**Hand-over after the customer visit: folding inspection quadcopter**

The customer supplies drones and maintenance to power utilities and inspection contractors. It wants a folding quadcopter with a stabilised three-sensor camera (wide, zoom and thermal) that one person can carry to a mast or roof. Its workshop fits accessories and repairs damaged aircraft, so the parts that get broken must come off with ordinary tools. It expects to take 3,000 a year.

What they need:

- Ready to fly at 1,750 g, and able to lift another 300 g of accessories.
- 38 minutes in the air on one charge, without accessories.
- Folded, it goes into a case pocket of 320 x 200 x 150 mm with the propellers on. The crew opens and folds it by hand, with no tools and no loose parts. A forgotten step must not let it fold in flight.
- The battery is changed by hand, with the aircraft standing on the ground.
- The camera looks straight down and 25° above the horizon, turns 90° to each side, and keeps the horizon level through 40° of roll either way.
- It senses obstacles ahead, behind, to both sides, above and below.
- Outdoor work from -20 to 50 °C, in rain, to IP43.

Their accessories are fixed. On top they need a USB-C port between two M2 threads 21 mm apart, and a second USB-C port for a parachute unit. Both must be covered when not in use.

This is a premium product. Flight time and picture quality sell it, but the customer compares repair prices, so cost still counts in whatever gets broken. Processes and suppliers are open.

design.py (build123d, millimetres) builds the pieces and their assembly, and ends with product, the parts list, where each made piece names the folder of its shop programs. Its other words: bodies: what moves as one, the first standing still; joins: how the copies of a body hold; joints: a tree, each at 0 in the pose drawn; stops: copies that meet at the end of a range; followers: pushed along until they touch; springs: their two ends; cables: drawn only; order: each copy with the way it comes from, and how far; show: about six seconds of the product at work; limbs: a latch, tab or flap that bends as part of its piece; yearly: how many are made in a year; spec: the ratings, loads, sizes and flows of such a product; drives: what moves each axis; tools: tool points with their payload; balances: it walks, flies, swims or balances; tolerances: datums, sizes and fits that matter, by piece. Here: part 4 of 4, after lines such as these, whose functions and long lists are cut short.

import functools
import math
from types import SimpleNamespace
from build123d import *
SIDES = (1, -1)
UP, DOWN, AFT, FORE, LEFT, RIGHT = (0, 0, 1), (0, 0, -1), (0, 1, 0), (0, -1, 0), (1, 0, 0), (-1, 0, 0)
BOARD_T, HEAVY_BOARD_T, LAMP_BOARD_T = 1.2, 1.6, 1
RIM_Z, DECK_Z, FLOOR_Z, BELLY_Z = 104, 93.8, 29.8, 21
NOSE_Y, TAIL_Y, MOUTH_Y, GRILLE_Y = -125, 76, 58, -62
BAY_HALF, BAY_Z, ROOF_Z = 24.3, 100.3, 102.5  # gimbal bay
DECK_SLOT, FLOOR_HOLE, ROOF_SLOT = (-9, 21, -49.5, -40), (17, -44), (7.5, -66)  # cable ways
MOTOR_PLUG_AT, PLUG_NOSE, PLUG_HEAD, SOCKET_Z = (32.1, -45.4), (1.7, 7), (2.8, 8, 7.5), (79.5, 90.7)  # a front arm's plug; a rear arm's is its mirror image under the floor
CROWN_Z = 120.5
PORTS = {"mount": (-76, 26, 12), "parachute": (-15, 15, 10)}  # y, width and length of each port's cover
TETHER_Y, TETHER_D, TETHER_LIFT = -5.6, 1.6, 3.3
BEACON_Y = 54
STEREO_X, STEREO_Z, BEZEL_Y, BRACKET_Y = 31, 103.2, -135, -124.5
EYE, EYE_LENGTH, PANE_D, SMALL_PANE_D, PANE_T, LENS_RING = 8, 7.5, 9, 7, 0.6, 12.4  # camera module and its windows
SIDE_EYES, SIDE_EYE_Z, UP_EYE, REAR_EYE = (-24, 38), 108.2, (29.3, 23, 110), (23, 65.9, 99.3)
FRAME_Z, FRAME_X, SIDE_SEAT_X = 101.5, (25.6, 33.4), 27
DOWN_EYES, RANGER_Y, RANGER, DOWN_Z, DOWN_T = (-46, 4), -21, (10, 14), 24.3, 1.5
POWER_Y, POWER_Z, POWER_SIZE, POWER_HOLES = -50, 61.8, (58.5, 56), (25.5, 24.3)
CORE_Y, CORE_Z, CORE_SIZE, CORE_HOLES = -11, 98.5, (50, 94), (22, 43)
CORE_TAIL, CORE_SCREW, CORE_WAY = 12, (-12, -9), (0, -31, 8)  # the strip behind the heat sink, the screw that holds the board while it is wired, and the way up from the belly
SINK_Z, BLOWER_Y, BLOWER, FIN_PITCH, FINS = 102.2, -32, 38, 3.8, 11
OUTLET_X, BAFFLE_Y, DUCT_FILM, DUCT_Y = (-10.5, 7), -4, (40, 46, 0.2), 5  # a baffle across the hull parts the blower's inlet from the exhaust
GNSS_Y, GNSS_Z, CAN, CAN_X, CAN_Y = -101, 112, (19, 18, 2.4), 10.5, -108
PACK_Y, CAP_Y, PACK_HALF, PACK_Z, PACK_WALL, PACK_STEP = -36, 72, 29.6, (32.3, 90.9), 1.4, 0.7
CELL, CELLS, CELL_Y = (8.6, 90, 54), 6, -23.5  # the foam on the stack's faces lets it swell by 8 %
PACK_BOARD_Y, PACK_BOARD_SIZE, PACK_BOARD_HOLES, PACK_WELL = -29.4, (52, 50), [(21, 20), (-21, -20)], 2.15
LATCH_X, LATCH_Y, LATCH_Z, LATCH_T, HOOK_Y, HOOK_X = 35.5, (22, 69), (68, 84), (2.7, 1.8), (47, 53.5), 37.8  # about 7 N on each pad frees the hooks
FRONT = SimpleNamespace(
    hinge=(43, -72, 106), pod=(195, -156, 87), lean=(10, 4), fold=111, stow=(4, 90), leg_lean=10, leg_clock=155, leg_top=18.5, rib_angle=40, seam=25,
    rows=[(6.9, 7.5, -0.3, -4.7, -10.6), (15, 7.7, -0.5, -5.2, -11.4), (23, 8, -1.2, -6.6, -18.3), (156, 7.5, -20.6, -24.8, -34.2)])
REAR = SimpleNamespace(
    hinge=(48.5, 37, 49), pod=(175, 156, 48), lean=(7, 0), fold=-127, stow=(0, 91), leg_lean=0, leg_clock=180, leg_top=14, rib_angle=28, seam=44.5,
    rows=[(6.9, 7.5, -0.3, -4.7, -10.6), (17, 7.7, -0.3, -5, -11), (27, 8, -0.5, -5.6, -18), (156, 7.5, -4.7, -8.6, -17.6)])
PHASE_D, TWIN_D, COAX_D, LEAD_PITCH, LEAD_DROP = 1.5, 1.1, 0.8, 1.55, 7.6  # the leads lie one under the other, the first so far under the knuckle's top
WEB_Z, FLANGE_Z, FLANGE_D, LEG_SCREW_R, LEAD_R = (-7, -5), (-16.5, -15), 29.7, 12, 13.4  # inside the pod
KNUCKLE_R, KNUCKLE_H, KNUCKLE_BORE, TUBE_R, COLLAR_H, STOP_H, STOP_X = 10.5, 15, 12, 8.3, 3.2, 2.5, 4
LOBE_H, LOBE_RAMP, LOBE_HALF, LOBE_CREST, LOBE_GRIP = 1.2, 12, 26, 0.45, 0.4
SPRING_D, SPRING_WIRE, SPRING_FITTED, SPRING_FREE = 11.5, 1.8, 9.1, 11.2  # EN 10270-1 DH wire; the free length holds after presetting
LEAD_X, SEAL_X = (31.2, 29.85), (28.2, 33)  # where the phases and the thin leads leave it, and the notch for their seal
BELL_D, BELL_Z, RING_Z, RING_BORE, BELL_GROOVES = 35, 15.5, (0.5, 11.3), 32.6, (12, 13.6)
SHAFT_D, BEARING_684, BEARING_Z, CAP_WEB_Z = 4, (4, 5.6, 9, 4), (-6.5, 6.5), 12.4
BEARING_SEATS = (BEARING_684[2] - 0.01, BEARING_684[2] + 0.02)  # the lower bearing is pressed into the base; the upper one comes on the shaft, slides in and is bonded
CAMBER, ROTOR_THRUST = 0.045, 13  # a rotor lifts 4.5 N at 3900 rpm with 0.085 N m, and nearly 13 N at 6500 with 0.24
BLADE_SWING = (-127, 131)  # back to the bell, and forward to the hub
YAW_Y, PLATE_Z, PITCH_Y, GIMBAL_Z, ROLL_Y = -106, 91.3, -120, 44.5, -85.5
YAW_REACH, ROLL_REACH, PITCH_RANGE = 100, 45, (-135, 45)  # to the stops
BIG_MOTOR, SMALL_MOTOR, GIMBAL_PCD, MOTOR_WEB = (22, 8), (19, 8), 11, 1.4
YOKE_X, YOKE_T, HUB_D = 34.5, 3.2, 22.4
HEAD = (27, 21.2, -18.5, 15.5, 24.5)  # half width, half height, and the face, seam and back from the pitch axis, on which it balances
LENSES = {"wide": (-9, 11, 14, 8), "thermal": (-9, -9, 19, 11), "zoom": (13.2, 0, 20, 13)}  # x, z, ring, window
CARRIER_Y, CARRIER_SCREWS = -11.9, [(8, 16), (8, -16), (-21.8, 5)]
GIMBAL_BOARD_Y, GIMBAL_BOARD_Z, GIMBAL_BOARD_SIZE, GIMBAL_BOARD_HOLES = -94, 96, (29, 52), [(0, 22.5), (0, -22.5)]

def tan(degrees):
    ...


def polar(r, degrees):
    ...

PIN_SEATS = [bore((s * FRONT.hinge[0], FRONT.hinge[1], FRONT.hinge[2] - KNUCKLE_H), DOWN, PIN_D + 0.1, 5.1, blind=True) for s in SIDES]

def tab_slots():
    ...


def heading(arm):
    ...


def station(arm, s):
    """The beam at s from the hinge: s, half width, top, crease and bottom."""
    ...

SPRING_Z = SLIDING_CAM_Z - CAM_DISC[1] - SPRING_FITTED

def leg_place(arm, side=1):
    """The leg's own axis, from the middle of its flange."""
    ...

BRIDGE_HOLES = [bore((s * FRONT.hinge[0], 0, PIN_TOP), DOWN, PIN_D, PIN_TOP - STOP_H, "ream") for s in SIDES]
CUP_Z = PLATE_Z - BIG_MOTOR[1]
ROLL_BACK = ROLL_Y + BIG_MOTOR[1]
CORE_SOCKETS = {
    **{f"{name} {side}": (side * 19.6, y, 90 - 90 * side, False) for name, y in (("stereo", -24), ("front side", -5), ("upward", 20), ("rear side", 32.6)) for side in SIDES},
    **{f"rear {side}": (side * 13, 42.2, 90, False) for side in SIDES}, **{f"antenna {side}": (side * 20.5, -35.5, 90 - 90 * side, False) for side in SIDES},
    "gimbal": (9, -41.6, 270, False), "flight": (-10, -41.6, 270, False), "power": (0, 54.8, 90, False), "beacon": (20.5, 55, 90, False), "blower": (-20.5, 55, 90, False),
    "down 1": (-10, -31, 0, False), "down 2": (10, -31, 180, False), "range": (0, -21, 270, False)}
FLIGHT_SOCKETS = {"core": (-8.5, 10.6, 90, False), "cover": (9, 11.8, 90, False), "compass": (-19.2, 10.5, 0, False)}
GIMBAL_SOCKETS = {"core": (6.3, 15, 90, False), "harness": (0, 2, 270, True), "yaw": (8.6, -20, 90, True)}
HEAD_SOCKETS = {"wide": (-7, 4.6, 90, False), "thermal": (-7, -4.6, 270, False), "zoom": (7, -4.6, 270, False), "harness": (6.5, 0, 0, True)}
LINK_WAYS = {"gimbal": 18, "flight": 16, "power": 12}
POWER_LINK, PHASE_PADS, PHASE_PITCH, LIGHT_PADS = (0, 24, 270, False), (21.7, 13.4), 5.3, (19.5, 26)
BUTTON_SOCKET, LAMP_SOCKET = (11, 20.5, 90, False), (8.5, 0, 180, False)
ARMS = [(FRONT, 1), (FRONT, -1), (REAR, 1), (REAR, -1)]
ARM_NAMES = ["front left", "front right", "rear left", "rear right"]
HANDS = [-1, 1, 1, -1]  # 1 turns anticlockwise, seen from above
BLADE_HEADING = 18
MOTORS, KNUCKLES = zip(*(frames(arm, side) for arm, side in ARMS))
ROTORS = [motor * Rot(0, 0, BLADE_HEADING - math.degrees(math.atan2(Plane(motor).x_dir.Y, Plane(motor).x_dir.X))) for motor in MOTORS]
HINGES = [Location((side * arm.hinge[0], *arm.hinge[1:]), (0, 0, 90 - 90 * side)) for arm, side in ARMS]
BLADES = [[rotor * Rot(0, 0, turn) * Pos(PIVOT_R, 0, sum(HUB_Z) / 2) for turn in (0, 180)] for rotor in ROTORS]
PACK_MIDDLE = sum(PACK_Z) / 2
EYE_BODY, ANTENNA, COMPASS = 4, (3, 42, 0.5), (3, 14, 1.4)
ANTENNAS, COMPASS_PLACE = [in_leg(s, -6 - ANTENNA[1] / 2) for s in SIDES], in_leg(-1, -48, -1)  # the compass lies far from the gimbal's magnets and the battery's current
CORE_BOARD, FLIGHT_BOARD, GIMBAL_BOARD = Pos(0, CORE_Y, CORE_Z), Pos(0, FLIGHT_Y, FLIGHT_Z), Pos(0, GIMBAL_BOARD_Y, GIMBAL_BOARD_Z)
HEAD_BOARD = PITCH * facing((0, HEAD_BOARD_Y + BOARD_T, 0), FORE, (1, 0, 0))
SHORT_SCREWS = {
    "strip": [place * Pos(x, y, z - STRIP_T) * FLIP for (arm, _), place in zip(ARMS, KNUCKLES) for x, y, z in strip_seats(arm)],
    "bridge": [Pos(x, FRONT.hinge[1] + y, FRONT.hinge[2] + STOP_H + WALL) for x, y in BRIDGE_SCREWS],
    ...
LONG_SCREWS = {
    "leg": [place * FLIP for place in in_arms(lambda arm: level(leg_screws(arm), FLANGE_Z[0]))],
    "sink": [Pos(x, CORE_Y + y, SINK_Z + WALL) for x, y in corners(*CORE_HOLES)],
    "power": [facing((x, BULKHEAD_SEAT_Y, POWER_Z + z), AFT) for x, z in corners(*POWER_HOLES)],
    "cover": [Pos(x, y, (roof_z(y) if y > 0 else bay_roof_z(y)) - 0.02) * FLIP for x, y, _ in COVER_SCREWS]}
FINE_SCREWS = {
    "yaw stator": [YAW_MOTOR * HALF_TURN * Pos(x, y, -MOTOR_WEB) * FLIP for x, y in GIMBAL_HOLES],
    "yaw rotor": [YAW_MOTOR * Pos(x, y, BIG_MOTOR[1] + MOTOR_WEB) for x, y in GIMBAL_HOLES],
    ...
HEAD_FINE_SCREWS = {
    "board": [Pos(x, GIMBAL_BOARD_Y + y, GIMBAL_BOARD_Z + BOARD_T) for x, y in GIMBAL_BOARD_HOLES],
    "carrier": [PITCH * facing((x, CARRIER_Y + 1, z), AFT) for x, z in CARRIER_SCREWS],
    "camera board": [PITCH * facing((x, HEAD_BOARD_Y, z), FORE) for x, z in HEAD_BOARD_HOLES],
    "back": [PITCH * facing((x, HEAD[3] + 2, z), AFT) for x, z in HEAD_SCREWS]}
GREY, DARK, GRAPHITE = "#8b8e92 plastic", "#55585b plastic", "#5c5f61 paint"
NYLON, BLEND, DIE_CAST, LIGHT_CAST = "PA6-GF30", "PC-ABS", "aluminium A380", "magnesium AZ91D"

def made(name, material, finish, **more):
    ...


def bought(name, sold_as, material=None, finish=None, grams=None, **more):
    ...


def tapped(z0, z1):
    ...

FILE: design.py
ROTOR_MOTOR = "frameless brushless outrunner motor 2810, 12 slots, 14 poles, 370 KV, 24 V 10 A"
YAW_ROLL_UNIT = "brushless gimbal motor 1803, 12 V 0.4 A, 0.01 N m, hollow shaft, two bearings, magnetic encoder"
PITCH_UNIT = "brushless gimbal motor 1503, 12 V 0.3 A, 0.007 N m, hollow shaft, two bearings, magnetic encoder"
PIECES = {
    **made("Central body", NYLON, "#74777b plastic"), **made("Top cover", BLEND, GREY), **made("Belly cover", BLEND, "#74777b plastic"), **made("Nose bezel", BLEND, GREY),
    **made("Mount port cover", "TPU", DARK), **made("Parachute port cover", "TPU", DARK),
    **made("Stereo bracket", DIE_CAST, "aluminium"),
    **made("Vision frame", DIE_CAST, "aluminium"), **made("Downward bracket", "aluminium 5052-H32", "aluminium"),
    **made("Heat sink", DIE_CAST, "aluminium"), **made("Drive heat sink", "aluminium 6063-T6", "black anodised"),
    **made("Battery case", "PC-ABS V0", "#74777b plastic"), **made("Battery cap", "PC-ABS V0", "#74777b plastic"),
    **made("Bay bulkhead", "PC-ABS V0", "black plastic"), **made("Cell guard", "PC V0", "black plastic"), **made("Lead guard", "PC V0", "black plastic"), **made("Anti-drop pin", NYLON, DARK),
    **made("Hinge bridge", DIE_CAST, "aluminium"), **made("Rear spar", DIE_CAST, "#74777b paint"),
    **{key: value for name in ARM_NAMES for key, value in made(f"{name.capitalize()} arm", NYLON, GREY).items()},
    **made("Front arm strip", NYLON, GREY), **made("Rear arm strip", NYLON, GREY), **made("Front leg", NYLON, "#a3a6aa plastic"), **made("Rear leg", NYLON, "#a3a6aa plastic"),
    **made("Foot pad", "TPU", GREY), **made("Pod lens", "PC", "clear"),
    **made("Hinge collar", NYLON, GREY), **made("Hinge sleeve", "stainless steel 303", "stainless steel"), **made("Hinge pin", "stainless steel 304", "stainless steel"), **made("Hinge spring", "spring steel", "steel"),
    **{key: value for name in ("Front fixed", "Rear fixed", "Sliding") for key, value in made(f"{name} cam", "sintered steel", "blackened steel").items()},
    **made("Motor base", "aluminium 6061-T6", "black anodised"), **made("Bell cap", "aluminium 6061-T6", "#4f5254 anodised"), **made("Motor shaft", "stainless steel 304", "stainless steel"),
    **made("Propeller hub", DIE_CAST, "#7d8084 paint"), **made("Hub plate", "aluminium 5052-H32", "#7d8084 anodised"),
    **made("Propeller blade CW", NYLON, "#3f4547 plastic"), **made("Propeller blade CCW", NYLON, "#3f4547 plastic"),
    **made("Gimbal plate", LIGHT_CAST, "#8b8e92 paint"), **made("Gimbal damper", "silicone", "#b9bcbe rubber"), **made("Yaw arm", LIGHT_CAST, "#74777b paint"), **made("Yaw arm cover", BLEND, "#74777b plastic"),
    **made("Roll yoke", LIGHT_CAST, GRAPHITE), **made("Yoke cap", BLEND, DARK), **made("Stub axle", "stainless steel 303", "stainless steel"),
    **made("Head shell", LIGHT_CAST, GRAPHITE), **made("Head back", LIGHT_CAST, GRAPHITE), **made("Camera carrier", "aluminium 5052-H32", "black anodised"),
    **{key: value for name in ("Power", "Processor", "Flight controller", "Battery", "Gimbal", "Camera", "Light") for key, value in made(f"{name} board", "FR4", "green").items()},
    **bought("Motor stator", ROTOR_MOTOR, "copper on silicon steel", "copper", 32), **bought("Motor magnet ring", ROTOR_MOTOR, "steel and NdFeB", "#55585a nickel", 21),
    **bought("Motor bearing outer ring", "BEARING 684"), **bought("Motor bearing inner ring", "BEARING 684"), **bought("Shaft clip", "DIN6799 3.2"),
    **bought("Gimbal motor stator", YAW_ROLL_UNIT, "aluminium, steel and copper", "black anodised", 6.5, threads=tapped(0, 2)),
    **bought("Gimbal motor rotor", YAW_ROLL_UNIT, "aluminium and steel", "black anodised", 5.5, threads=tapped(BIG_MOTOR[1], BIG_MOTOR[1] - 2.1)),
    **bought("Pitch motor stator", PITCH_UNIT, "aluminium, steel and copper", "black anodised", 4.5, threads=tapped(0, 2)),
    **bought("Pitch motor rotor", PITCH_UNIT, "aluminium and steel", "black anodised", 4, threads=tapped(SMALL_MOTOR[1], SMALL_MOTOR[1] - 2.1)),
    **bought("Pitch bearing outer ring", "BEARING 688"), **bought("Pitch bearing inner ring", "BEARING 688"), **bought("Pitch stop pin", "ISO2338 2x5"),
    **bought("Vision camera", "global-shutter fisheye camera module 8 x 8, one-lane MIPI, 3.3 V", "glass and LCP", "black plastic", 0.8),
    **bought("Camera window", "cover glass 9 x 0.6, coated", "glass", "#2a2e31 glass", 0.1), **bought("Small window", "cover glass 7 x 0.6, coated", "glass", "#2a2e31 glass", 0.06),
    **bought("Range sensor", "time-of-flight range sensor module, I2C, 3.3 V", "glass and LCP", "black plastic", 1.5),
    **bought("Wide camera", "wide camera module 48 MP, USB video, 5 V", "glass and aluminium", "black anodised", 6),
    **bought("Thermal camera", "thermal camera core 640 x 512, USB video, 5 V", "germanium and aluminium", "black anodised", 16),
    **bought("Zoom camera", "zoom camera module 48 MP, 10 x, USB video, 5 V", "glass and aluminium", "black anodised", 27),
    **bought("Wide window", "cover glass 8 x 0.6, coated", "glass", "#22262a glass", 0.1), **bought("Zoom window", "cover glass 13 x 0.6, coated", "glass", "#22262a glass", 0.2),
    **bought("Thermal window", "germanium window 11 x 0.6", "glass", "#30343a glass", 0.3),
    **bought("Processor module", "eight-core processor and radio module, 21 TOPS, 12 V 10 W", "FR4 and silicon", "nickel", 9),
    **bought("Processor thermal pad", "thermal pad 0.5, 6 W/mK", "acrylic", "#6fb1d8 plastic", 1.5), **bought("Drive thermal pad", "adhesive thermal pad 0.5, 3 W/mK", "acrylic", "#6fb1d8 plastic", 2),
    **bought("Blower", "blower fan 38 x 38 x 10, 12 V 1 W", "PBT-GF30", "black plastic", 11), **bought("Shield can", "shield can 19 x 18 x 2.4", "nickel silver", "nickel", 0.9),
    **bought("Satellite receiver", "RTK satellite receiver with patch antenna, 5 V", "ceramic", "#c9a58a plastic", 9), **bought("Compass", "three-axis magnetometer on a strip, I2C, 3.3 V", "FR4", "black plastic", 0.2),
    **bought("Gel damper", "silicone gel pad 4 x 4, self-adhesive on both ends", "silicone", "#b9bcbe rubber", 0.06), **bought("Ballast", "self-adhesive steel weight 10 g", "mild steel S235", "zinc steel", 10),
    **bought("Duct film", "die-cut self-adhesive film 40 x 46 x 0.2", "PET", "black plastic", 0.5), **bought("Lead seal", "die-cut closed-cell foam, slit, self-adhesive", "foam", "#2e3032 foam", 0.03),
    **bought("Beacon", "LED strobe beacon 11, 12 V 0.5 W", "PC", "chrome", 1), **bought("Link antenna", "printed dipole antenna 2.4 and 5.8 GHz", "FR4", "black plastic", 0.3),
    **bought("Port socket", "USB-C socket with lead", "PA6-GF30", "black plastic", 1),
    **{key: value for name in ("Vent", "Grille", "Exhaust", "Roof", "Belly") for key, value in bought(f"{name} mesh", f"die-cut {name.lower()} mesh, water-repellent, self-adhesive", "PET", "black plastic", 0.1).items()},
    **bought("Battery cell", "lithium polymer pouch cell 865490, 3.85 V, 5.6 Ah", "aluminium laminate", "#3b3d40 plastic", 97),
    **bought("Cell face foam", "self-adhesive foam pad 60 x 46 x 4", "foam", "#2e3032 foam", 1.3), **bought("Cell edge foam", "self-adhesive foam pad 44 x 50 x 2", "foam", "#2e3032 foam", 0.5),
    **bought("Cell end foam", "self-adhesive foam pad 44 x 28 x 6", "foam", "#2e3032 foam", 0.9),
    **bought("Motor plug", "keyed motor connector, 3 + 2 poles, 15 A, angled plug", "PA6-GF30 V0", "black plastic", 1.5),
    **bought("Motor socket", "keyed motor connector, 3 + 2 poles, 15 A, socket with leads", "PA6-GF30 V0", "black plastic", 1.5),
    **bought("Battery plug", "blade battery connector, 6 poles, 40 A, plug", "PA6-GF30 V0", "black plastic", 6), **bought("Battery socket", "blade battery connector, 6 poles, 40 A, socket", "PA6-GF30 V0", "black plastic", 4),
    **bought("Battery board nut", "CLINCH M2.5"), **bought("Battery screw, nylon patch", "ISO7045 M2.5x8"), **bought("Mount insert", "INSERT M2x4"),
    **bought("Power button", "sealed push switch 9, 30 V 50 mA", "PC", DARK, 0.6),
    **bought("Short screw", "TAPPING 2.2x6.5"), **bought("Long screw", "TAPPING 2.2x9.5"), **bought("Blower screw, thread lock", "ISO7045 M2x5"), **bought("Motor screw, thread lock", "ISO7380 M3x5"),
    **bought("Spar screw, thread lock", "ISO7045 M2x5", finish="stainless steel"),
    **bought("Propeller screw, thread lock", "ISO7045 M2x10", finish="stainless steel"), **bought("Gimbal screw, thread lock", "ISO7045 M1.6x4"),
    **bought("Gimbal motor screw, thread lock", "precision pan head screw M1.6x3, JCIS 10-70 no. 0 type 2", "steel", grams=0.07, threads=[{"male": True, "d": 1.6, "pitch": 0.35, "from": [0, 0, 0], "to": [0, 0, -3]}]),
}


def named(piece, *numbers):
    return [f"{piece}-{n}" for n in numbers or (1,)]


def share(piece, k, each=1):
    """The copies of a piece that belong to arm k."""
    return named(piece, *range(k * each + 1, (k + 1) * each + 1))


def screw_names(piece, groups):
    numbers = iter(range(1, 100))
    return {key: [f"{piece}-{next(numbers)}" for _ in places] for key, places in groups.items()}


def xyz(point):
    return [round(v, 3) for v in Vector(point)]


def put(what, way=None, travel=12, **more):
    return {"put": [what] if isinstance(what, str) else list(what), **({"from": xyz(way), "travel": travel} if way else {}), **more}


def one_by_one(what, way, travel=12):
    return [put(copy, way, travel) for copy in what]


def group(name, *steps):
    return {"group": name, "steps": list(steps)}


SCREWS = {**screw_names("Short screw", SHORT_SCREWS), **screw_names("Long screw", LONG_SCREWS),
          **screw_names("Gimbal motor screw, thread lock", FINE_SCREWS), **screw_names("Gimbal screw, thread lock", HEAD_FINE_SCREWS)}


def arm_parts(k):
    """The copies of arm k."""
    end, hand = ARM_NAMES[k].split()[0].capitalize(), "CW" if HANDS[k] < 0 else "CCW"
    one = lambda piece: f"{piece}-{k + 1}"
    return SimpleNamespace(
        arm=f"{ARM_NAMES[k].capitalize()} arm-1", strip=f"{end} arm strip-{k % 2 + 1}", leg=f"{end} leg-{k % 2 + 1}", in_leg={**({one("Link antenna"): ANTENNAS[k]} if k < 2 else {}), **({"Compass-1": COMPASS_PLACE} if k == 1 else {})},
        pad=one("Foot pad"), lens=one("Pod lens"), lamp=one("Light board"), pin=one("Hinge pin"), collar=one("Hinge collar"), sleeve=one("Hinge sleeve"), fixed=f"{end} fixed cam-{k % 2 + 1}", cam=one("Sliding cam"), spring=one("Hinge spring"),
        base=one("Motor base"), stator=one("Motor stator"), shaft=one("Motor shaft"), clip=one("Shaft clip"), ring=one("Motor magnet ring"), cap=one("Bell cap"), hub=one("Propeller hub"), plate=one("Hub plate"),
        outer=share("Motor bearing outer ring", k, 2), inner=share("Motor bearing inner ring", k, 2), blades=share(f"Propeller blade {hand}", k // 2, 2),
        motor_screws=share("Motor screw, thread lock", k, 4), hub_screws=share("Propeller screw, thread lock", k, 2), strip_screws=SCREWS["strip"][3 * k:3 * k + 3], leg_screws=SCREWS["leg"][2 * k:2 * k + 2],
        anchor="Hinge bridge-1" if k < 2 else "Rear spar-1")


PARTS = [arm_parts(k) for k in range(4)]
CELL_COPIES, LATCHES = named("Battery cell", *range(1, CELLS + 1)), {"left latch": 1, "right latch": -1}
PACK_NUTS, PACK_SCREWS = named("Battery board nut", 1, 2), named("Battery screw, nylon patch", 1, 2)
FACE_FOAMS, EDGE_FOAMS, GEL_DAMPERS = named("Cell face foam", 1, 2), named("Cell edge foam", 1, 2), named("Gel damper", 1, 2, 3, 4)
MOTOR_PLUGS, MOTOR_SOCKETS = (named(f"Motor {half}", 1, 2, 3, 4) for half in ("plug", "socket"))

BODIES = {
    "frame": ["Central body-1"], **{f"{port} port cover": [f"{port.capitalize()} port cover-1"] for port in PORTS},
    "battery": ["Battery case-1", "Battery cap-1", "Battery board-1", "Battery socket-1", "Power button-1", *CELL_COPIES, *FACE_FOAMS, *EDGE_FOAMS, "Cell end foam-1", "Cell guard-1", *PACK_NUTS, *PACK_SCREWS],
    "yaw link": ["Yaw arm-1", "Yaw arm cover-1", "Gimbal motor rotor-1", "Gimbal motor stator-2", *SCREWS["yaw rotor"], *SCREWS["roll stator"]],
    "roll link": ["Roll yoke-1", *named("Yoke cap", 1, 2), "Gimbal motor rotor-2", "Pitch motor stator-1", "Stub axle-1", "Pitch stop pin-1", "Pitch bearing inner ring-1", *SCREWS["roll rotor"], *SCREWS["pitch stator"]],
    "head": ["Head shell-1", "Head back-1", "Pitch motor rotor-1", "Pitch bearing outer ring-1", "Camera carrier-1", "Camera board-1", *(f"{lens.capitalize()} {what}-1" for lens in LENSES for what in ("camera", "window")),
             *SCREWS["pitch rotor"], *SCREWS["carrier"], *SCREWS["camera board"], *SCREWS["back"]]}

JOINS = [
    *([copy, "Top cover-1", "glue"] for copy in (*named("Port socket", 1, 2), *named("Vent mesh", 1, 2), *named("Camera window", 3, 4), *named("Small window", 1, 2, 3, 4), "Beacon-1", "Satellite receiver-1")),
    *([copy, "Central body-1", "glue"] for copy in ("Grille mesh-1", "Exhaust mesh-1", "Roof mesh-1", *named("Lead seal", 1, 2), *named("Small window", 5, 6))), ["Belly mesh-1", "Belly cover-1", "glue"],
    *([copy, "Central body-1", "glue"] for copy in MOTOR_PLUGS),  # staked with silicone, which also seals their slots
    *([copy, "Bay bulkhead-1", "glue"] for copy in ("Battery plug-1", *MOTOR_SOCKETS)), ["Duct film-1", "Heat sink-1", "glue"], *([copy, "Rear spar-1", "glue"] for copy in named("Lead guard", 1, 2)),
    *([copy, holder, "glue"] for copy in GEL_DAMPERS for holder in ("Flight controller board-1", "Central body-1")), ["Ballast-1", "Flight controller board-1", "glue"],
    *([copy, "Nose bezel-1", "glue"] for copy in named("Camera window", 1, 2)), *([copy, "Belly cover-1", "glue"] for copy in named("Camera window", 5, 6, 7)),
    *([copy, "Stereo bracket-1", "glue"] for copy in named("Vision camera", 1, 2)), *([copy, "Vision frame-1", "glue"] for copy in named("Vision camera", *range(3, 11))),
    *([copy, "Downward bracket-1", "glue"] for copy in (*named("Vision camera", 11, 12), "Range sensor-1")),
    ["Battery plug-1", "Power board-1", "solder"], ["Drive thermal pad-1", "Power board-1", "glue"], ["Drive heat sink-1", "Drive thermal pad-1", "glue"],
    ["Processor module-1", "Processor board-1", "solder"], *([copy, "Flight controller board-1", "solder"] for copy in named("Shield can", 1, 2)),
    ["Processor thermal pad-1", "Processor module-1", "glue"],  # it clings by its own tack
    ["Battery cap-1", "Battery case-1", "weld"],  # by ultrasound
    ["Battery socket-1", "Battery board-1", "solder"], ["Power button-1", "Battery cap-1", "glue"],
    *([copy, "Battery board-1", "press"] for copy in PACK_NUTS),  # the broaching kind, for circuit boards
    *([copy, "Top cover-1", "press"] for copy in named("Mount insert", 1, 2)),  # knurled and set hot
    *([a, b, "glue"] for a, b in zip(CELL_COPIES, CELL_COPIES[1:])), *([copy, CELL_COPIES[2], "glue"] for copy in (*EDGE_FOAMS, "Cell end foam-1", "Cell guard-1")),
    [FACE_FOAMS[0], CELL_COPIES[-1], "glue"], [FACE_FOAMS[1], CELL_COPIES[0], "glue"],
    *([copy, holder, "snap"] for copy in named("Gimbal damper", 1, 2, 3, 4) for holder in ("Gimbal plate-1", "Central body-1")),
    ["Yaw arm cover-1", "Yaw arm-1", "glue"], *([copy, "Roll yoke-1", "glue"] for copy in named("Yoke cap", 1, 2)),
    ["Stub axle-1", "Roll yoke-1", "press"], ["Pitch stop pin-1", "Roll yoke-1", "glue"], ["Pitch bearing outer ring-1", "Head shell-1", "glue"],
    ["Pitch bearing inner ring-1", "Stub axle-1", "press"],  # a push fit
    *([f"{lens.capitalize()} {what}-1", holder, "glue"] for lens in LENSES for what, holder in (("camera", "Camera carrier-1"), ("window", "Head shell-1")))]

JOINTS = [
    {"name": "gimbal yaw", "type": "hinge", "on": "frame", "moves": "yaw link", "at": [0, YAW_Y, PLATE_Z], "axis": UP, "range": [-YAW_REACH, YAW_REACH]},
    {"name": "gimbal roll", "type": "hinge", "on": "yaw link", "moves": "roll link", "at": [0, ROLL_Y, GIMBAL_Z], "axis": FORE, "range": [-ROLL_REACH, ROLL_REACH]},
    {"name": "gimbal pitch", "type": "hinge", "on": "roll link", "moves": "head", "at": [0, PITCH_Y, GIMBAL_Z], "axis": RIGHT, "range": list(PITCH_RANGE)},
    {"name": "battery", "type": "slide", "on": "frame", "moves": "battery", "at": [0, MOUTH_Y, PACK_MIDDLE], "axis": AFT, "range": [0, TAIL_Y - PACK_Y + 2], "comes_out": True,
     "after": {**dict.fromkeys(LATCHES, 4.4), **{f"{name} rotor": 90 - BLADE_HEADING for name in ARM_NAMES[2:]}}, "holds_by": ["Battery case-1", "Central body-1"]},
    *({"name": f"{port} port cover", "type": "slide", "on": "frame", "moves": f"{port} port cover", "at": [0, y, CROWN_Z], "axis": UP, "range": [0, TETHER_LIFT],
       "holds_by": [f"{port.capitalize()} port cover-1", "Top cover-1"]} for port, (y, *_) in PORTS.items())]

DRIVES = [
    {"joint": "gimbal yaw", "by": ["Gimbal motor stator-1", "Gimbal motor rotor-1"], "rated": 0.01, "peak": 0.01, "speed": 120},
    {"joint": "gimbal roll", "by": ["Gimbal motor stator-2", "Gimbal motor rotor-2"], "rated": 0.01, "peak": 0.01, "speed": 120},
    {"joint": "gimbal pitch", "by": ["Pitch motor stator-1", "Pitch motor rotor-1"], "rated": 0.007, "peak": 0.007, "speed": 120}]

STOPS = [{"joint": joint["name"], "at": angle, "between": pair} for joint, pair in zip(JOINTS, (["Yaw arm-1", "Gimbal plate-1"], ["Roll yoke-1", "Yaw arm-1"], ["Head shell-1", "Pitch stop pin-1"]))
         for angle in joint["range"]]
FOLLOWERS, SPRINGS = [], []


def stowed(k):
    """Rotor k turned across its arm, with both blades swung in toward the hinge."""
    (arm, side), name = ARMS[k], ARM_NAMES[k]
    outward, swing = arm.stow
    return {f"{name} rotor": round(90 + side * (heading(arm) + outward) - BLADE_HEADING), f"{name} blade 1": side * swing, f"{name} blade 2": -side * swing}


for k, ((arm, side), name, p) in enumerate(zip(ARMS, ARM_NAMES, PARTS)):
    hinge, motor, fold = HINGES[k], Plane(MOTORS[k]), f"{name} fold"
    BODIES.update({
        f"{name} arm": [p.arm, p.strip, p.leg, p.pad, p.lens, p.lamp, p.base, p.stator, p.collar, *p.in_leg, *p.outer, *p.motor_screws, *p.strip_screws, *p.leg_screws],
        f"{name} cam": [p.cam], f"{name} rotor": [p.shaft, p.clip, p.ring, p.cap, p.hub, p.plate, *p.inner, *p.hub_screws], **{f"{name} blade {n + 1}": [p.blades[n]] for n in (0, 1)}})
    # the strip is bonded along both edges, which closes the beam against twisting
    JOINS += [[p.pin, p.anchor, "press"], [p.sleeve, p.fixed, "press"], [p.collar, p.arm, "glue"], [p.strip, p.arm, "glue"], [p.pad, p.leg, "snap"], [p.lens, p.arm, "glue"], *([copy, p.leg, "glue"] for copy in p.in_leg), [p.stator, p.base, "glue"], [p.ring, p.cap, "glue"],
              [p.shaft, p.cap, "press"], [p.outer[0], p.base, "press"], [p.outer[1], p.base, "glue"],  # with retaining compound
              *([copy, p.shaft, "press"] for copy in p.inner)]  # a push fit between collar and clip, so that the bell comes off for service
    # the rear arms fold first, and the front legs then pass outside them
    first = {**stowed(k + 2), f"{ARM_NAMES[k + 2]} fold": abs(REAR.fold)} if arm is FRONT else {}
    JOINTS += [
        {"name": fold, "type": "hinge", "on": "frame", "moves": f"{name} arm", "at": xyz(hinge.position), "axis": [0, 0, math.copysign(1, side * arm.fold)], "range": [0, abs(arm.fold)],
         "after": {**stowed(k), **first}, "holds_by": [p.cam, p.fixed], "lifted": True},
        {"name": f"{name} cam", "type": "slide", "on": f"{name} arm", "moves": f"{name} cam", "at": xyz(hinge.position), "axis": UP, "range": [round(-LOBE_GRIP - 2 * LOBE_CREST - 0.1, 2), 0.1]},
        {"name": f"{name} rotor", "type": "hinge", "on": f"{name} arm", "moves": f"{name} rotor", "at": xyz(motor.origin), "axis": list(motor.z_dir)},
        *({"name": f"{name} blade {n + 1}", "type": "hinge", "on": f"{name} rotor", "moves": f"{name} blade {n + 1}", "at": xyz(BLADES[k][n].position), "axis": list(motor.z_dir),
           "range": sorted(HANDS[k] * angle for angle in BLADE_SWING), "holds_by": "load"} for n in (0, 1))]
    DRIVES.append({"joint": f"{name} rotor", "by": [p.stator, p.ring], "rated": 0.12, "peak": 0.25, "speed": 6500 * 6})
    STOPS += [{"joint": fold, "at": angle, "between": [p.arm, p.anchor]} for angle in (0, abs(arm.fold))]
    STOPS += [{"joint": f"{name} blade {n + 1}", "at": HANDS[k] * angle, "between": [p.blades[n], stop]} for n in (0, 1) for angle, stop in zip(BLADE_SWING, (p.cap, p.hub))]
    FOLLOWERS.append({"joint": f"{name} cam", "between": [p.cam, p.fixed], "toward": 1})
    SPRINGS.append({"copy": p.spring, "from": ["frame", xyz((hinge * Pos(0, 0, SPRING_Z)).position)], "to": [f"{name} cam", xyz((hinge * Pos(0, 0, SPRING_Z + SPRING_FITTED)).position)]})


# ---------------------------------------------------------------- cables

def lead(d, *runs, finish="black rubber", bend=3.5):
    """A cable along runs of corner points, one run for each body that it lies on. Its bends have a radius of so many diameters."""
    points = [(body, Vector(point)) for body, *run in runs for point in run]
    through = [[points[0][0], xyz(points[0][1]), xyz((points[1][1] - points[0][1]).normalized())]]
    for (_, a), (body, b), (_, c) in zip(points, points[1:], points[2:]):
        u, v = (b - a).normalized(), (c - b).normalized()
        reach = max(bend * d, 1.5) * tan(u.get_angle(v) / 2)
        through += [[body, xyz(b - u * reach), xyz(u)], [body, xyz(b + v * reach), xyz(v)]]
    through.append([points[-1][0], xyz(points[-1][1]), xyz((points[-1][1] - points[-2][1]).normalized())])
    return {"d": d, "finish": finish, "through": through}


def twin(*runs):
    """A pod light's feed and return, side by side."""
    return [lead(TWIN_D / 2, *((body, *(Vector(point) + Vector(0.17, 0.1, 0.22) * s for point in run)) for body, *run in runs), finish=finish, bend=7)
            for s, finish in zip(SIDES, ("red rubber", "black rubber"))]


def flex(body, *points):
    return lead(0.3, (body, *points), finish="#b8741a plastic")


def mouth(board, socket, out=0):
    """The point at a socket's mouth, or `out` in front of it."""
    x, y, way, back = socket
    return (board * Location((x, y, -0.7 if back else BOARD_T + 0.7), (0, 0, way)) * Pos(3 + out, 0, 0)).position


def into(board, socket, out=3.5):
    return mouth(board, socket, out), mouth(board, socket)


def to_core(name, out=3.5):
    return into(CORE_BOARD, CORE_SOCKETS[name], out)


def on_side(side, *points):
    return [(side * x, y, z) for x, y, z in points]


def arm_leads(k):
    """Three phases of 0.5 mm2, the light's twin lead, and a front leg's antenna and compass leads: along the arm, round the knuckle, and with a slack loop to their plugs."""
    (arm, side), body = ARMS[k], f"{ARM_NAMES[k]} arm"
    trail, (_, plug_y), (phase_x, thin_x) = -math.copysign(1, arm.fold), MOTOR_PLUG_AT, LEAD_X
    in_pod = lambda x, y, z: (MOTORS[k] * Pos(x, side * trail * y, z)).position
    in_arm = lambda x, y, z: (KNUCKLES[k] * Pos(x, side * trail * y, z)).position
    height = lambda n: arm.hinge[2] - LEAD_DROP - n * LEAD_PITCH

    def along(n, thin):
        """Lead n of its column: the phases pass the strip's bosses on one side and the thin leads on the other, and both leave by the notch."""
        (x, y), beside, above, drop = (11.5, -0.55) if thin else (9.9, -1.9), 4.35 if thin else -4.35, 6.4 - n * LEAD_PITCH, LEAD_DROP + n * LEAD_PITCH
        return [*(in_arm(s, beside, station(arm, s)[4] + above) for s in (141, 33)), in_arm(21, y, -drop), in_arm(x, y, -drop), in_arm(x, 9, -drop)]

    def round_the_well(z, thin):
        x, out = thin_x if thin else phase_x, 1.35 * thin
        return [(45 + out, -92, z), (42.5 + out, -103.5 - out, z), (x, -103.5 - out, z)]

    def to_plug(n, thin):
        """A front arm's slack lies in its well. A rear arm's leads go down behind the spar's guard, and their slack lies in the belly."""
        if arm is FRONT:
            return on_side(side, *round_the_well(height(n), thin), (thin_x if thin else phase_x, plug_y - PLUG_HEAD[1], height(n)))
        row = -1 if thin else n
        z, y, low = height(row), 19.3 + row * LEAD_PITCH, FLOOR_Z - 2.2 - row * LEAD_PITCH
        return on_side(side, (44.6, 50.6 + 2 * thin, z), (33.45, 36.3, z), (33.45, y, z), (33.45, y, low), (33.45, 9, low), (11, -14, low), (phase_x, -31, low), (phase_x, plug_y + PLUG_HEAD[1], low))

    lamp = (MOTORS[k] * Pos(*polar(LAMP_SOCKET[0], side * arm.leg_clock), FLANGE_Z[1] + LAMP_BOARD_T + 1)).position
    leads = [lead(PHASE_D, (body, in_pod(-LEAD_R, (1 - n) * LEAD_PITCH, -0.7), in_pod(0.2 - LEAD_R, (1 - n) * LEAD_PITCH, -12.2 - 0.4 * n), *along(n, False)), ("frame", *to_plug(n, False))) for n in range(3)]
    leads += twin((body, lamp, in_pod(-15, 3.2, -12.2), *along(0, True)), ("frame", *to_plug(0, True)))

    def from_leg(n, place, thickness, z, *inboard):
        start = [(place * Pos(0, 0, thickness + COAX_D / 2)).position, in_pod(2, 1.8 - n, -21), in_pod(2, 1.8 - n, -12.8), in_pod(-15, 3.2, -12.2 - 0.5 * n)]
        return lead(COAX_D, (body, *start, *along(n, True)), ("frame", *on_side(side, *round_the_well(height(n), True), (thin_x, -84, height(n)), (thin_x, -66, z)), *inboard))

    if arm is FRONT:
        socket = mouth(CORE_BOARD, CORE_SOCKETS[f"antenna {side}"], -3) + Vector(0, 0, 0.9)
        leads.append(from_leg(1, ANTENNAS[k], ANTENNA[2], 102, *on_side(side, (thin_x, -54.5, 102), (27, -50.6, 101.6), (27, socket.Y, socket.Z)), socket))
    if "Compass-1" in PARTS[k].in_leg:
        x, y, z = mouth(FLIGHT_BOARD, FLIGHT_SOCKETS["compass"], -3)
        leads.append(from_leg(2, COMPASS_PLACE, COMPASS[2], 106.4, (-thin_x, -52.5, 106.4), (-24.2, -52.5, 106.4), (-24.2, -80, 106.4), (-22, -87, 112.5), (x, y, 114.5), (x, y, z + 2)))
    return leads


def pigtails(k):
    """From an arm's socket to the power board; they are soldered on the bench."""
    (arm, side), x = ARMS[k], MOTOR_PLUG_AT[0] - 2.5
    at = lambda x, y, z: (side * x, y, POWER_Z + math.copysign(z, arm.fold))
    (u, v), z = PHASE_PADS, SOCKET_Z[0] + 0.9 - POWER_Z
    phases = [lead(PHASE_D, ("frame", at(x, y, z), at(u, y, v + n * PHASE_PITCH), at(u, POWER_Y, v + n * PHASE_PITCH))) for n in (-1, 0, 1) for y in [-43 - n * LEAD_PITCH]]
    return phases + twin(("frame", at(x, -46.3, z + 1.4), at(LIGHT_PADS[0], -46.3, z + 1.4), at(LIGHT_PADS[0], POWER_Y, LIGHT_PADS[1])))


def supply_wire(n):
    """Up through the deck's slot, aft under the processor board and through the baffle's notch, and round the board's tail."""
    x, low, high, (_, y, z) = 1.25 * (n - (LINK_WAYS["power"] - 1) / 2), DECK_Z + 1.6, CORE_Z - 0.8, mouth(CORE_BOARD, CORE_SOCKETS["power"]) + Vector(0, 0, 1.5)
    way = [(POWER_Y + 2.2, POWER_Z + POWER_LINK[1] + 2), (POWER_Y + 2.2, low), (BAFFLE_Y - 12, low), (BAFFLE_Y - 5, high), (BAFFLE_Y + 5, high), (BAFFLE_Y + 12, low), (y + 5.5, low), (y + 5.5, z), (y, z)]
    return lead(0.9, ("frame", *((x, *at) for at in way)), finish="red rubber" if n >= LINK_WAYS["power"] - 3 else "black rubber")


def eye_lead(side, name, x, y, z, reach):
    """From the side of a camera on the vision frame, round the frame's outer edge to the processor board."""
    edge = FRAME_X[1] + 0.7
    return flex("frame", *on_side(side, (x, y + math.copysign(4, reach), z), (x, y + reach, z), (edge, y + reach, FRAME_Z + 3), (edge, y + reach, FRAME_Z - 1.1)), *to_core(f"{name} {side}"))


def belly_lead(name, x, y, n):
    """From a downward sensor up through floor, deck and the processor board's way."""
    (hole_x, hole_y), (_, end_y, end_z), low = FLOOR_HOLE, mouth(CORE_BOARD, CORE_SOCKETS[name]), DOWN_Z - 3.8
    rise, way = (hole_x, hole_y + n), (2 * (n - 1) * (name != "range"), CORE_Y + CORE_WAY[1] + 2 * (name == "range"))
    return flex("frame", (x, y, low), (9 + n, y, low), *([(9 + n, hole_y + 5, low)] if y > hole_y else []), (*rise, low + 1), (*rise, CORE_Z - 2), (*way, CORE_Z - 2), (*way, end_z), mouth(CORE_BOARD, CORE_SOCKETS[name]))


def over_the_roof(socket, *start):
    """A flat cable, drawn by its two edges: over the gimbal bay's roof and down in front of the heat sink. It has no twist."""
    (ahead, end), half = to_core(socket, 3.6), (LINK_WAYS[socket] - 1) / 4
    return [flex("frame", *(Vector(point) + Vector(half * s, 0, 0) for point in (*start, (ahead.X, ahead.Y, ROOF_Z + 1.8), ahead, end))) for s in SIDES]


def cover_lead(d, shift, *loop):
    """With a loop that lets the top cover lie beside the hull while its plug goes in."""
    (x, y, z), over = mouth(FLIGHT_BOARD, FLIGHT_SOCKETS["cover"]) + Vector(shift, 0, 0.9), FRONT.hinge[2] + STOP_H + 4.8
    return lead(d, ("frame", *loop, (x, FRONT.hinge[1] + 8, over), (x, FRONT.hinge[1] - 7, over), (x, y + 3, z), (x, y, z)))


def gimbal_leads():
    """The harness is threaded as bare crimped contacts, which then go into their housings. Each hollow shaft twists its leads over some 20 mm; 100 degrees lengthen them by 0.1."""
    def down_the_strut(x, ahead, across):
        start = mouth(GIMBAL_BOARD, GIMBAL_SOCKETS["harness"]) + Vector(x, 0, -0.1)
        return [("frame", start, (x, YAW_Y - ahead, start.Z)), ("yaw link", (x, YAW_Y - ahead, CUP_Z - 0.9), (x, -90.5, CUP_Z - 0.9), (x, -73.1, 59.6), (x, -73.1, GIMBAL_Z + across))]

    def round_the_yoke(x, z):
        return "roll link", (x, ROLL_Y + 4.4, GIMBAL_Z + z), (x, ROLL_Y - 0.9, GIMBAL_Z + z), (YOKE_X - 5.3, ROLL_Y - 0.9, GIMBAL_Z + z), (YOKE_X + 2.4, ROLL_Y - 8.8, GIMBAL_Z + z)

    socket, yaw_socket = mouth(HEAD_BOARD, HEAD_SOCKETS["harness"]) + Vector(0, 0.7, 4), mouth(GIMBAL_BOARD, GIMBAL_SOCKETS["yaw"]) - Vector(0, 0, 0.5)
    return [
        lead(1.3, *down_the_strut(0, 1.05, -1.05), ("yaw link", (0, ROLL_BACK - 0.9, GIMBAL_Z - 1.05)), round_the_yoke(-1, -0.2), ("roll link", (YOKE_X + 2.4, PITCH_Y - 1.05, GIMBAL_Z - 0.2)),
             ("head", (23, PITCH_Y - 1.05, GIMBAL_Z - 0.2), (23, socket.Y, socket.Z), socket), bend=3.2),
        lead(1, *down_the_strut(-1.15, 0.4, -0.4), ("yaw link", (-1.15, ROLL_BACK - 0.9, GIMBAL_Z - 0.4)), round_the_yoke(-0.45, 1.05),
             ("roll link", (YOKE_X + 2.2, PITCH_Y + 2.5, GIMBAL_Z + 1.05), (YOKE_X, PITCH_Y - 2.2, GIMBAL_Z + 1.5)), bend=3.2),
        lead(1, *down_the_strut(1.15, 0.4, 2.35), ("yaw link", (1.15, ROLL_BACK, GIMBAL_Z + 2.35)), bend=3.2),
        lead(1, ("frame", (1.8, YAW_Y + 1.7, PLATE_Z), (1.8, YAW_Y + 1.7, yaw_socket.Z), (yaw_socket.X, YAW_Y + 1.7, yaw_socket.Z), yaw_socket), bend=3.2)]


# Rails
#   Battery, 23.1 V (18 to 26.4), 9 A in hover and 40 A for seconds: six cells, their tabs, the battery board's 50 A fuse, shunt and two pairs of switches, the blade connector, the power board.
#   12 V, 3 A, from the power board on three contacts: the processor module, blower and beacon, and on five ways of a flat cable the gimbal board and its harness to the head.
#   5 V, 2 A, from the power board on two contacts: flight controller and satellite receiver. Each port, and the pod lights, have a load switch of 0.5 A that cuts a short off. The camera board makes its own.
#   3.3 V, from a regulator on each of the processor, flight controller, gimbal and camera boards: logic, vision cameras and sensors.
# Loads
#   Rotor motors, 10 A peak each: a three-phase bridge each on the power board, by a keyed plug. They have no encoder and no brake.
#   Gimbal motors, 0.4 A each at most, and their magnetic encoders: three drivers on the gimbal board, by a lead of six AWG 34 wires each.
#   Wide, zoom and thermal cameras: flat cables to the camera board, then a lead of three AWG 40 pairs and five wires. Vision cameras and range sensor: flat cables to the processor board.
#   Blower and beacon: a switch each on the processor board. Receiver, compass and parachute port: the flight controller. Mount port: the processor's USB, for a payload or a memory stick.
#   Stop: the power button opens the battery's switches; the remote controller disarms the bridges, which also stop when their signal is lost.
MOUNT_Y, CHUTE_Y = (y for y, *_ in PORTS.values())

CABLES = [
    *(cable for k in range(4) for cable in (*arm_leads(k), *pigtails(k))), *(supply_wire(n) for n in range(LINK_WAYS["power"])), *gimbal_leads(),
    *(flex("head", (x, PITCH_Y + CARRIER_Y + 1 + depth, GIMBAL_Z + math.copysign(10, HEAD_SOCKETS[name][1])), *into(HEAD_BOARD, HEAD_SOCKETS[name])) for (name, (x, *_)), depth in zip(LENSES.items(), (9, 17, 24))),
    *over_the_roof("gimbal", *into(GIMBAL_BOARD, GIMBAL_SOCKETS["core"])[::-1], (*ROOF_SLOT, GIMBAL_BOARD_Z + 2), (*ROOF_SLOT, ROOF_Z + 1.8)),
    *over_the_roof("flight", *into(FLIGHT_BOARD, FLIGHT_SOCKETS["core"], 5)[::-1], (-9, -83, ROOF_Z + 1.8)),
    lead(0.6, ("frame", (0.3 - BLOWER / 2, BLOWER_Y, 105), (-24.6, BLOWER_Y, 104.15), (-24.6, 52, 104.15), *to_core("blower", 5))),
    *(flex("frame", *on_side(s, (STEREO_X, BRACKET_Y - 2.5, STEREO_Z + 4), (STEREO_X, BRACKET_Y - 0.8, STEREO_Z + 4.6), (30, -119, STEREO_Z + 4.6), (24.4, -112, 104.4), (24.4, -54, 104.4), (27, -48, 104.4)),
           *to_core(f"stereo {s}", 4.5)) for s in SIDES),
    *(eye_lead(s, *row) for s in SIDES for row in (("front side", SIDE_SEAT_X + 2, SIDE_EYES[0], SIDE_EYE_Z, 8), ("rear side", SIDE_SEAT_X + 2, SIDE_EYES[1], SIDE_EYE_Z, -7.5), ("upward", *UP_EYE[:2], UP_EYE[2] + 2, -8))),
    *(flex("frame", *on_side(s, (REAR_EYE[0] - 4, REAR_EYE[1] + 2, 98.5), (13, REAR_EYE[1] + 2, 98.5), (13, 54, 100.4)), mouth(CORE_BOARD, CORE_SOCKETS[f"rear {s}"])) for s in SIDES),
    belly_lead("down 1", EYE / 2, DOWN_EYES[0], 0), belly_lead("range", RANGER[0] / 2, RANGER_Y, 1), belly_lead("down 2", EYE / 2, DOWN_EYES[1], 2),
    lead(0.8, ("frame", (0, BEACON_Y, CROWN_Z - 4), (0, BEACON_Y, 110), (-14, BEACON_Y, 109), (-14, 67, 108), (20.5, 67, 107), (20.5, 53, 106.5), *to_core("beacon", 6))),
    cover_lead(1, -3, (-10, GNSS_Y + 11, GNSS_Z + 0.5), (-10, -84, 113.3), (-10, -68, 113.3), (-10, -52, 114.5), (6, -52, 114.5)),
    cover_lead(1.2, 0, (-4, MOUNT_Y + 4, 116.5), (-4, -49, 116.5), (9, -49, 116.5)),
    cover_lead(1, 3, (7, CHUTE_Y, 116), (16, CHUTE_Y, 116), (16, -52, 116)),
    *(lead(0.3, ("battery", (x, CELL_Y, PACK_MIDDLE + z), (x, PACK_BOARD_Y + HEAVY_BOARD_T, PACK_MIDDLE + z)), finish="nickel") for x, z in tab_slots()),
    lead(0.8, ("battery", (6, CAP_Y - PACK_WALL - 2, PACK_Z[1] - 14), (27.2, CELL_Y + CELL[1] + 1.8, PACK_Z[1] - 12), (27.2, CELL_Y + CELL[1] + 1.8, PACK_Z[1] - 3.4), (27.2, CELL_Y - 5, PACK_Z[1] - 3.4),
               (BUTTON_SOCKET[0], PACK_BOARD_Y - 1, PACK_Z[1] - 2.6), (BUTTON_SOCKET[0], PACK_BOARD_Y - 0.7, PACK_MIDDLE + BUTTON_SOCKET[1] + 1)))]


# ---------------------------------------------------------------- order of assembly

def arm_steps(k):
    """Builds a motor, then its arm with leg, strip and detent."""
    p, name, (arm, side) = PARTS[k], ARM_NAMES[k], ARMS[k]
    motor, leg = Plane(MOTORS[k]), Plane(leg_place(arm, side))
    up, down = motor.z_dir, -motor.z_dir
    return [
        # the upper bearing goes onto the shaft first, by its inner ring; the lower one's inner ring stands on the anvil when the shaft enters it
        group(f"{name} bell", put(p.cap), put(p.shaft, down, 8), put([p.outer[1], p.inner[1]], down, 22), put(p.ring, down, 5)),
        group(f"{name} motor", put(p.base), put([p.outer[0], p.inner[0]], down, 6), put(p.stator, up, 14), put(f"@{name} bell", up, 24), put(p.clip, -Plane(ROTORS[k]).x_dir, 10)),
        group(f"{name} leg", put(p.leg), put(p.pad, -leg.z_dir, 6), *(put(copy, path=[xyz(Plane(place).z_dir * 2), xyz(leg.z_dir * 60)]) for copy, place in p.in_leg.items())),
        # the cams, their keys and both journals are packed with PTFE grease
        group(f"{name} detent", put(p.sleeve), put(p.spring, UP, 18), put(p.cam, UP, 10), put(p.fixed, UP, 8)),
        group(f"{name} arm", put(p.arm), put(f"@{name} motor", up, 14), put(p.motor_screws, down, 20), put(p.lens, motor.x_dir, 5), put(p.lamp, down, 8), put(f"@{name} leg", down, 8), put(p.leg_screws, down),
              put(p.strip, DOWN, 8), put(p.strip_screws, DOWN), put(p.collar, DOWN, 6), put(f"@{name} detent", UP, 22))]


def propeller_steps(k):
    p, up = PARTS[k], Plane(MOTORS[k]).z_dir
    return [put(p.hub, up, 5), put(p.blades, up, 8), put(p.plate, up, 5), put(p.hub_screws, up)]


GIMBAL_STEPS = [
    group("cameras", put("Camera carrier-1"), put([f"{lens.capitalize()} camera-1" for lens in LENSES], AFT, 10)),
    group("pitch motor", put(["Pitch motor stator-1", "Pitch motor rotor-1"])),
    group("head back", put("Head back-1"), put("Camera board-1", FORE, 8), put(SCREWS["camera board"], FORE)),
    group("head", put("Head shell-1"), put([f"{lens.capitalize()} window-1" for lens in LENSES], FORE, 5), put("@pitch motor", LEFT), put(SCREWS["pitch rotor"], RIGHT, 70),
          put(["Pitch bearing outer ring-1", "Pitch bearing inner ring-1"], RIGHT, 8), put("@cameras", AFT, 40), put(SCREWS["carrier"], AFT, 35), put("@head back", AFT), put(SCREWS["back"], AFT)),
    group("yoke", put("Roll yoke-1"), put(["Gimbal motor stator-2", "Gimbal motor rotor-2"], AFT, 5), put(SCREWS["roll rotor"], FORE), put("@head", FORE, 40), put(SCREWS["pitch stator"], LEFT), put(["Stub axle-1", "Pitch stop pin-1"], RIGHT),
          put("Yoke cap-1", LEFT, 5), put("Yoke cap-2", RIGHT, 5)),
    group("yaw arm", put("Yaw arm-1"), put(["Gimbal motor stator-1", "Gimbal motor rotor-1"], UP, 14), put(SCREWS["yaw rotor"], DOWN), put("@yoke", FORE, 14), put(SCREWS["roll stator"], AFT), put("Yaw arm cover-1", AFT, 5)),
    group("gimbal", put("Gimbal plate-1"), put(named("Gimbal damper", 1, 2, 3, 4), UP, 6), put("@yaw arm", DOWN, 5), put(SCREWS["yaw stator"], UP), put("Gimbal board-1", UP, 10), put(SCREWS["board"], UP))]

ORDER = [
    put("Central body-1"), put("Grille mesh-1", AFT, 140), put("Exhaust mesh-1", FORE, 3), put("Roof mesh-1", DOWN, 5), put(named("Small window", 5, 6), AFT, 5),
    # the sockets' leads are soldered, and the supply's wires plugged in, before the bulkhead closes over the board
    group("bulkhead", put("Bay bulkhead-1"), put(MOTOR_SOCKETS, FORE, 8)),
    group("power board", put("Power board-1"), put("Battery plug-1", AFT, 5), put("Drive thermal pad-1", FORE, 5), put("Drive heat sink-1", FORE, 5), put("@bulkhead", AFT, 22)),
    put("@power board", AFT, 140), put(SCREWS["power"], AFT, 140),
    group("spar", put("Rear spar-1"), put(named("Lead guard", 1, 2), UP, 45)), put("@spar", DOWN, 45), put(SCREWS["spar"], DOWN), put("Spar screw, thread lock-1", LEFT), put("Spar screw, thread lock-2", RIGHT),
    group("downward sensors", put("Downward bracket-1"), put([*named("Vision camera", 11, 12), "Range sensor-1"], DOWN, 5)), put("@downward sensors", DOWN), put(SCREWS["down"], DOWN),
    *(step for k in range(4) for step in arm_steps(k)),
    put("@rear left arm", LEFT, 30), put("@rear right arm", RIGHT, 30), put(named("Hinge pin", 3, 4), UP, 32), put(MOTOR_PLUGS[2:], DOWN),  # a plug's contacts are threaded through the spar, and then housed
    group("belly", put("Belly cover-1"), put("Belly mesh-1", UP, 5), put(named("Camera window", 5, 6, 7), DOWN, 5)), put("@belly", DOWN), put(SCREWS["belly"], DOWN),
    put("@front left arm", UP, 22), put("@front right arm", UP, 22), put(MOTOR_PLUGS[:2], UP, 20), put(named("Lead seal", 1, 2), UP, 18),
    group("bridge", put("Hinge bridge-1"), put(named("Hinge pin", 1, 2), UP, 28)), put("@bridge", UP, 28), put(SCREWS["bridge"], UP),
    *GIMBAL_STEPS, put("@gimbal", DOWN, 25), put(named("Anti-drop pin", 1, 2), DOWN, 14), put(SCREWS["catch"], UP),
    group("processor", put("Processor board-1"), put("Processor module-1", UP, 5), put("Processor thermal pad-1", UP, 5)), put("@processor", UP, 20), put(SCREWS["core"], UP),
    group("vision", put("Vision frame-1"), put(named("Vision camera", 3, 4), LEFT, 5), put(named("Vision camera", 5, 6), RIGHT, 5), put(named("Vision camera", 7, 8), UP, 5), put(named("Vision camera", 9, 10), AFT, 5)),
    put("@vision", UP, 20), put(SCREWS["frame"], UP),
    group("nose", put("Stereo bracket-1"), put(named("Vision camera", 1, 2), FORE, 5), put("Nose bezel-1", FORE), put(SCREWS["bezel"], AFT), put(named("Camera window", 1, 2), FORE, 5)),
    put("@nose", UP, 20), put(SCREWS["ear"], UP),
    group("flight controller", put("Flight controller board-1"), put(named("Shield can", 1, 2), UP, 5), put(["Ballast-1", *GEL_DAMPERS], DOWN, 5)), put("@flight controller", UP),
    # the heat sink goes on when every socket under it is locked
    put("Heat sink-1", UP, 20), put(SCREWS["sink"], UP), put("Blower-1", UP, 15), put(named("Blower screw, thread lock", 1, 2), UP, 15), put("Duct film-1", UP, 5),
    group("top cover", put("Top cover-1"), put(named("Mount insert", 1, 2), UP, 6), put([*named("Port socket", 1, 2), "Satellite receiver-1"], DOWN, 20),
          put(["Beacon-1", *named("Vent mesh", 1, 2), *named("Camera window", 3, 4), "Mount port cover-1", "Parachute port cover-1"], UP, 8), put(named("Small window", 1, 2), LEFT, 5), put(named("Small window", 3, 4), RIGHT, 5)),
    put("@top cover", UP, 30), put(SCREWS["cover"], DOWN),
    group("battery board", put("Battery board-1"), put("Battery socket-1", FORE, 5), put(PACK_NUTS, AFT, 5)),
    # the tabs are soldered with the board lying flat beside the cells, and are then folded
    group("cells", put(CELL_COPIES[0]), *one_by_one(CELL_COPIES[1:], LEFT, 5), *(put(foam, way, 5) for foam, way in zip((*FACE_FOAMS, *EDGE_FOAMS, "Cell end foam-1"), (LEFT, RIGHT, UP, DOWN, AFT))),
          put("Cell guard-1", FORE, 10), put("@battery board", FORE, 10)),
    group("battery cap", put("Battery cap-1"), put("Power button-1", FORE, 16)),
    group("battery", put("Battery case-1"), put("@cells", AFT, 110), put(PACK_SCREWS, FORE), put("@battery cap", AFT, 16)),
    put("@battery", AFT, 120),
    *(step for k in range(4) for step in propeller_steps(k))]


def flying(turns, seconds, yaw, roll, pitch):
    rotors = {f"{name} rotor": 360 * turns * hand for name, hand in zip(ARM_NAMES, HANDS)}
    return {"move": {**rotors, "gimbal yaw": yaw, "gimbal roll": roll, "gimbal pitch": pitch}, "seconds": seconds, "steady": True}


LANDED = {joint: angle + 360 * 12 * HANDS[k] * joint.endswith("rotor") for k in range(4) for joint, angle in stowed(k).items()}
SHOW = [{"light": True, "seconds": 0.2}, flying(3, 1, 60, 15, -25), flying(7, 1.3, -60, -15, -50), flying(10, 0.9, 0, 0, -90), flying(12, 0.7, 0, 0, 0), {"move": LANDED, "seconds": 0.6},
        {"move": {f"{name} fold": abs(REAR.fold) for name in ARM_NAMES[2:]}, "seconds": 0.9}, {"move": {f"{name} fold": FRONT.fold for name in ARM_NAMES[:2]}, "seconds": 0.9}]

product = {
    "name": "Folding inspection quadcopter drone", "yearly": 3000, "pieces": PIECES, "bodies": BODIES, "joins": JOINS, "joints": JOINTS, "stops": STOPS, "followers": FOLLOWERS, "springs": SPRINGS,
    "limbs": [{"name": name, "of": "Battery case-1", "box": [[min(s * (LATCH_X - LATCH_T[0] - 0.3), s * 40), LATCH_Y[0] + 3, LATCH_Z[0] - 1], [max(s * (LATCH_X - LATCH_T[0] - 0.3), s * 40), LATCH_Y[1] + 1, LATCH_Z[1] + 1]],
               "at": [s * (LATCH_X - LATCH_T[0] / 2), LATCH_Y[0] + 3, sum(LATCH_Z) / 2], "axis": [0, 0, s], "range": [0, 4.4]} for name, s in LATCHES.items()],
    "drives": DRIVES, "balances": True,
    "tools": [{"on": "Top cover-1", "at": [0, PORTS["mount"][0], CROWN_Z], "payload_kg": 0.3}, {"on": "Zoom window-1", "at": [LENSES["zoom"][0], PITCH_Y + HEAD[2], GIMBAL_Z], "payload_kg": 0}],
    "tolerances": {"Central body": {"features": [{"at": xyz(hole.at + hole.way * 2), "d": hole.d, "position": 0.08} for hole in PIN_SEATS]},
                   "Hinge bridge": {"features": [{"at": xyz(hole.at + hole.way * 2), "d": hole.d, "position": 0.08} for hole in BRIDGE_HOLES]},
                   "Motor base": {"features": [{"at": [0, 0, z + BEARING_684[3] / 2], "d": d, "size": "H6"} for z, d in zip(BEARING_Z, BEARING_SEATS)]},
                   "Bell cap": {"features": [{"at": [0, 0, BELL_Z], "d": SHAFT_D, "size": "H6"}]}},
    "cables": CABLES, "order": ORDER, "show": SHOW,
    # Rain meets lapped seams, windows, meshes and the hinges' drained wells; every board is coated.
    "spec": {"grams": 1750, "volts": 23.1, "watts": 200, "run_hours": 0.64, "ip": 43, "use": "outdoor", "celsius": [-20, 50],
             "loads": [{"on": p.plate, "newtons": ROTOR_THRUST, "way": xyz(Plane(motor).z_dir)} for p, motor in zip(PARTS, MOTORS)]}}
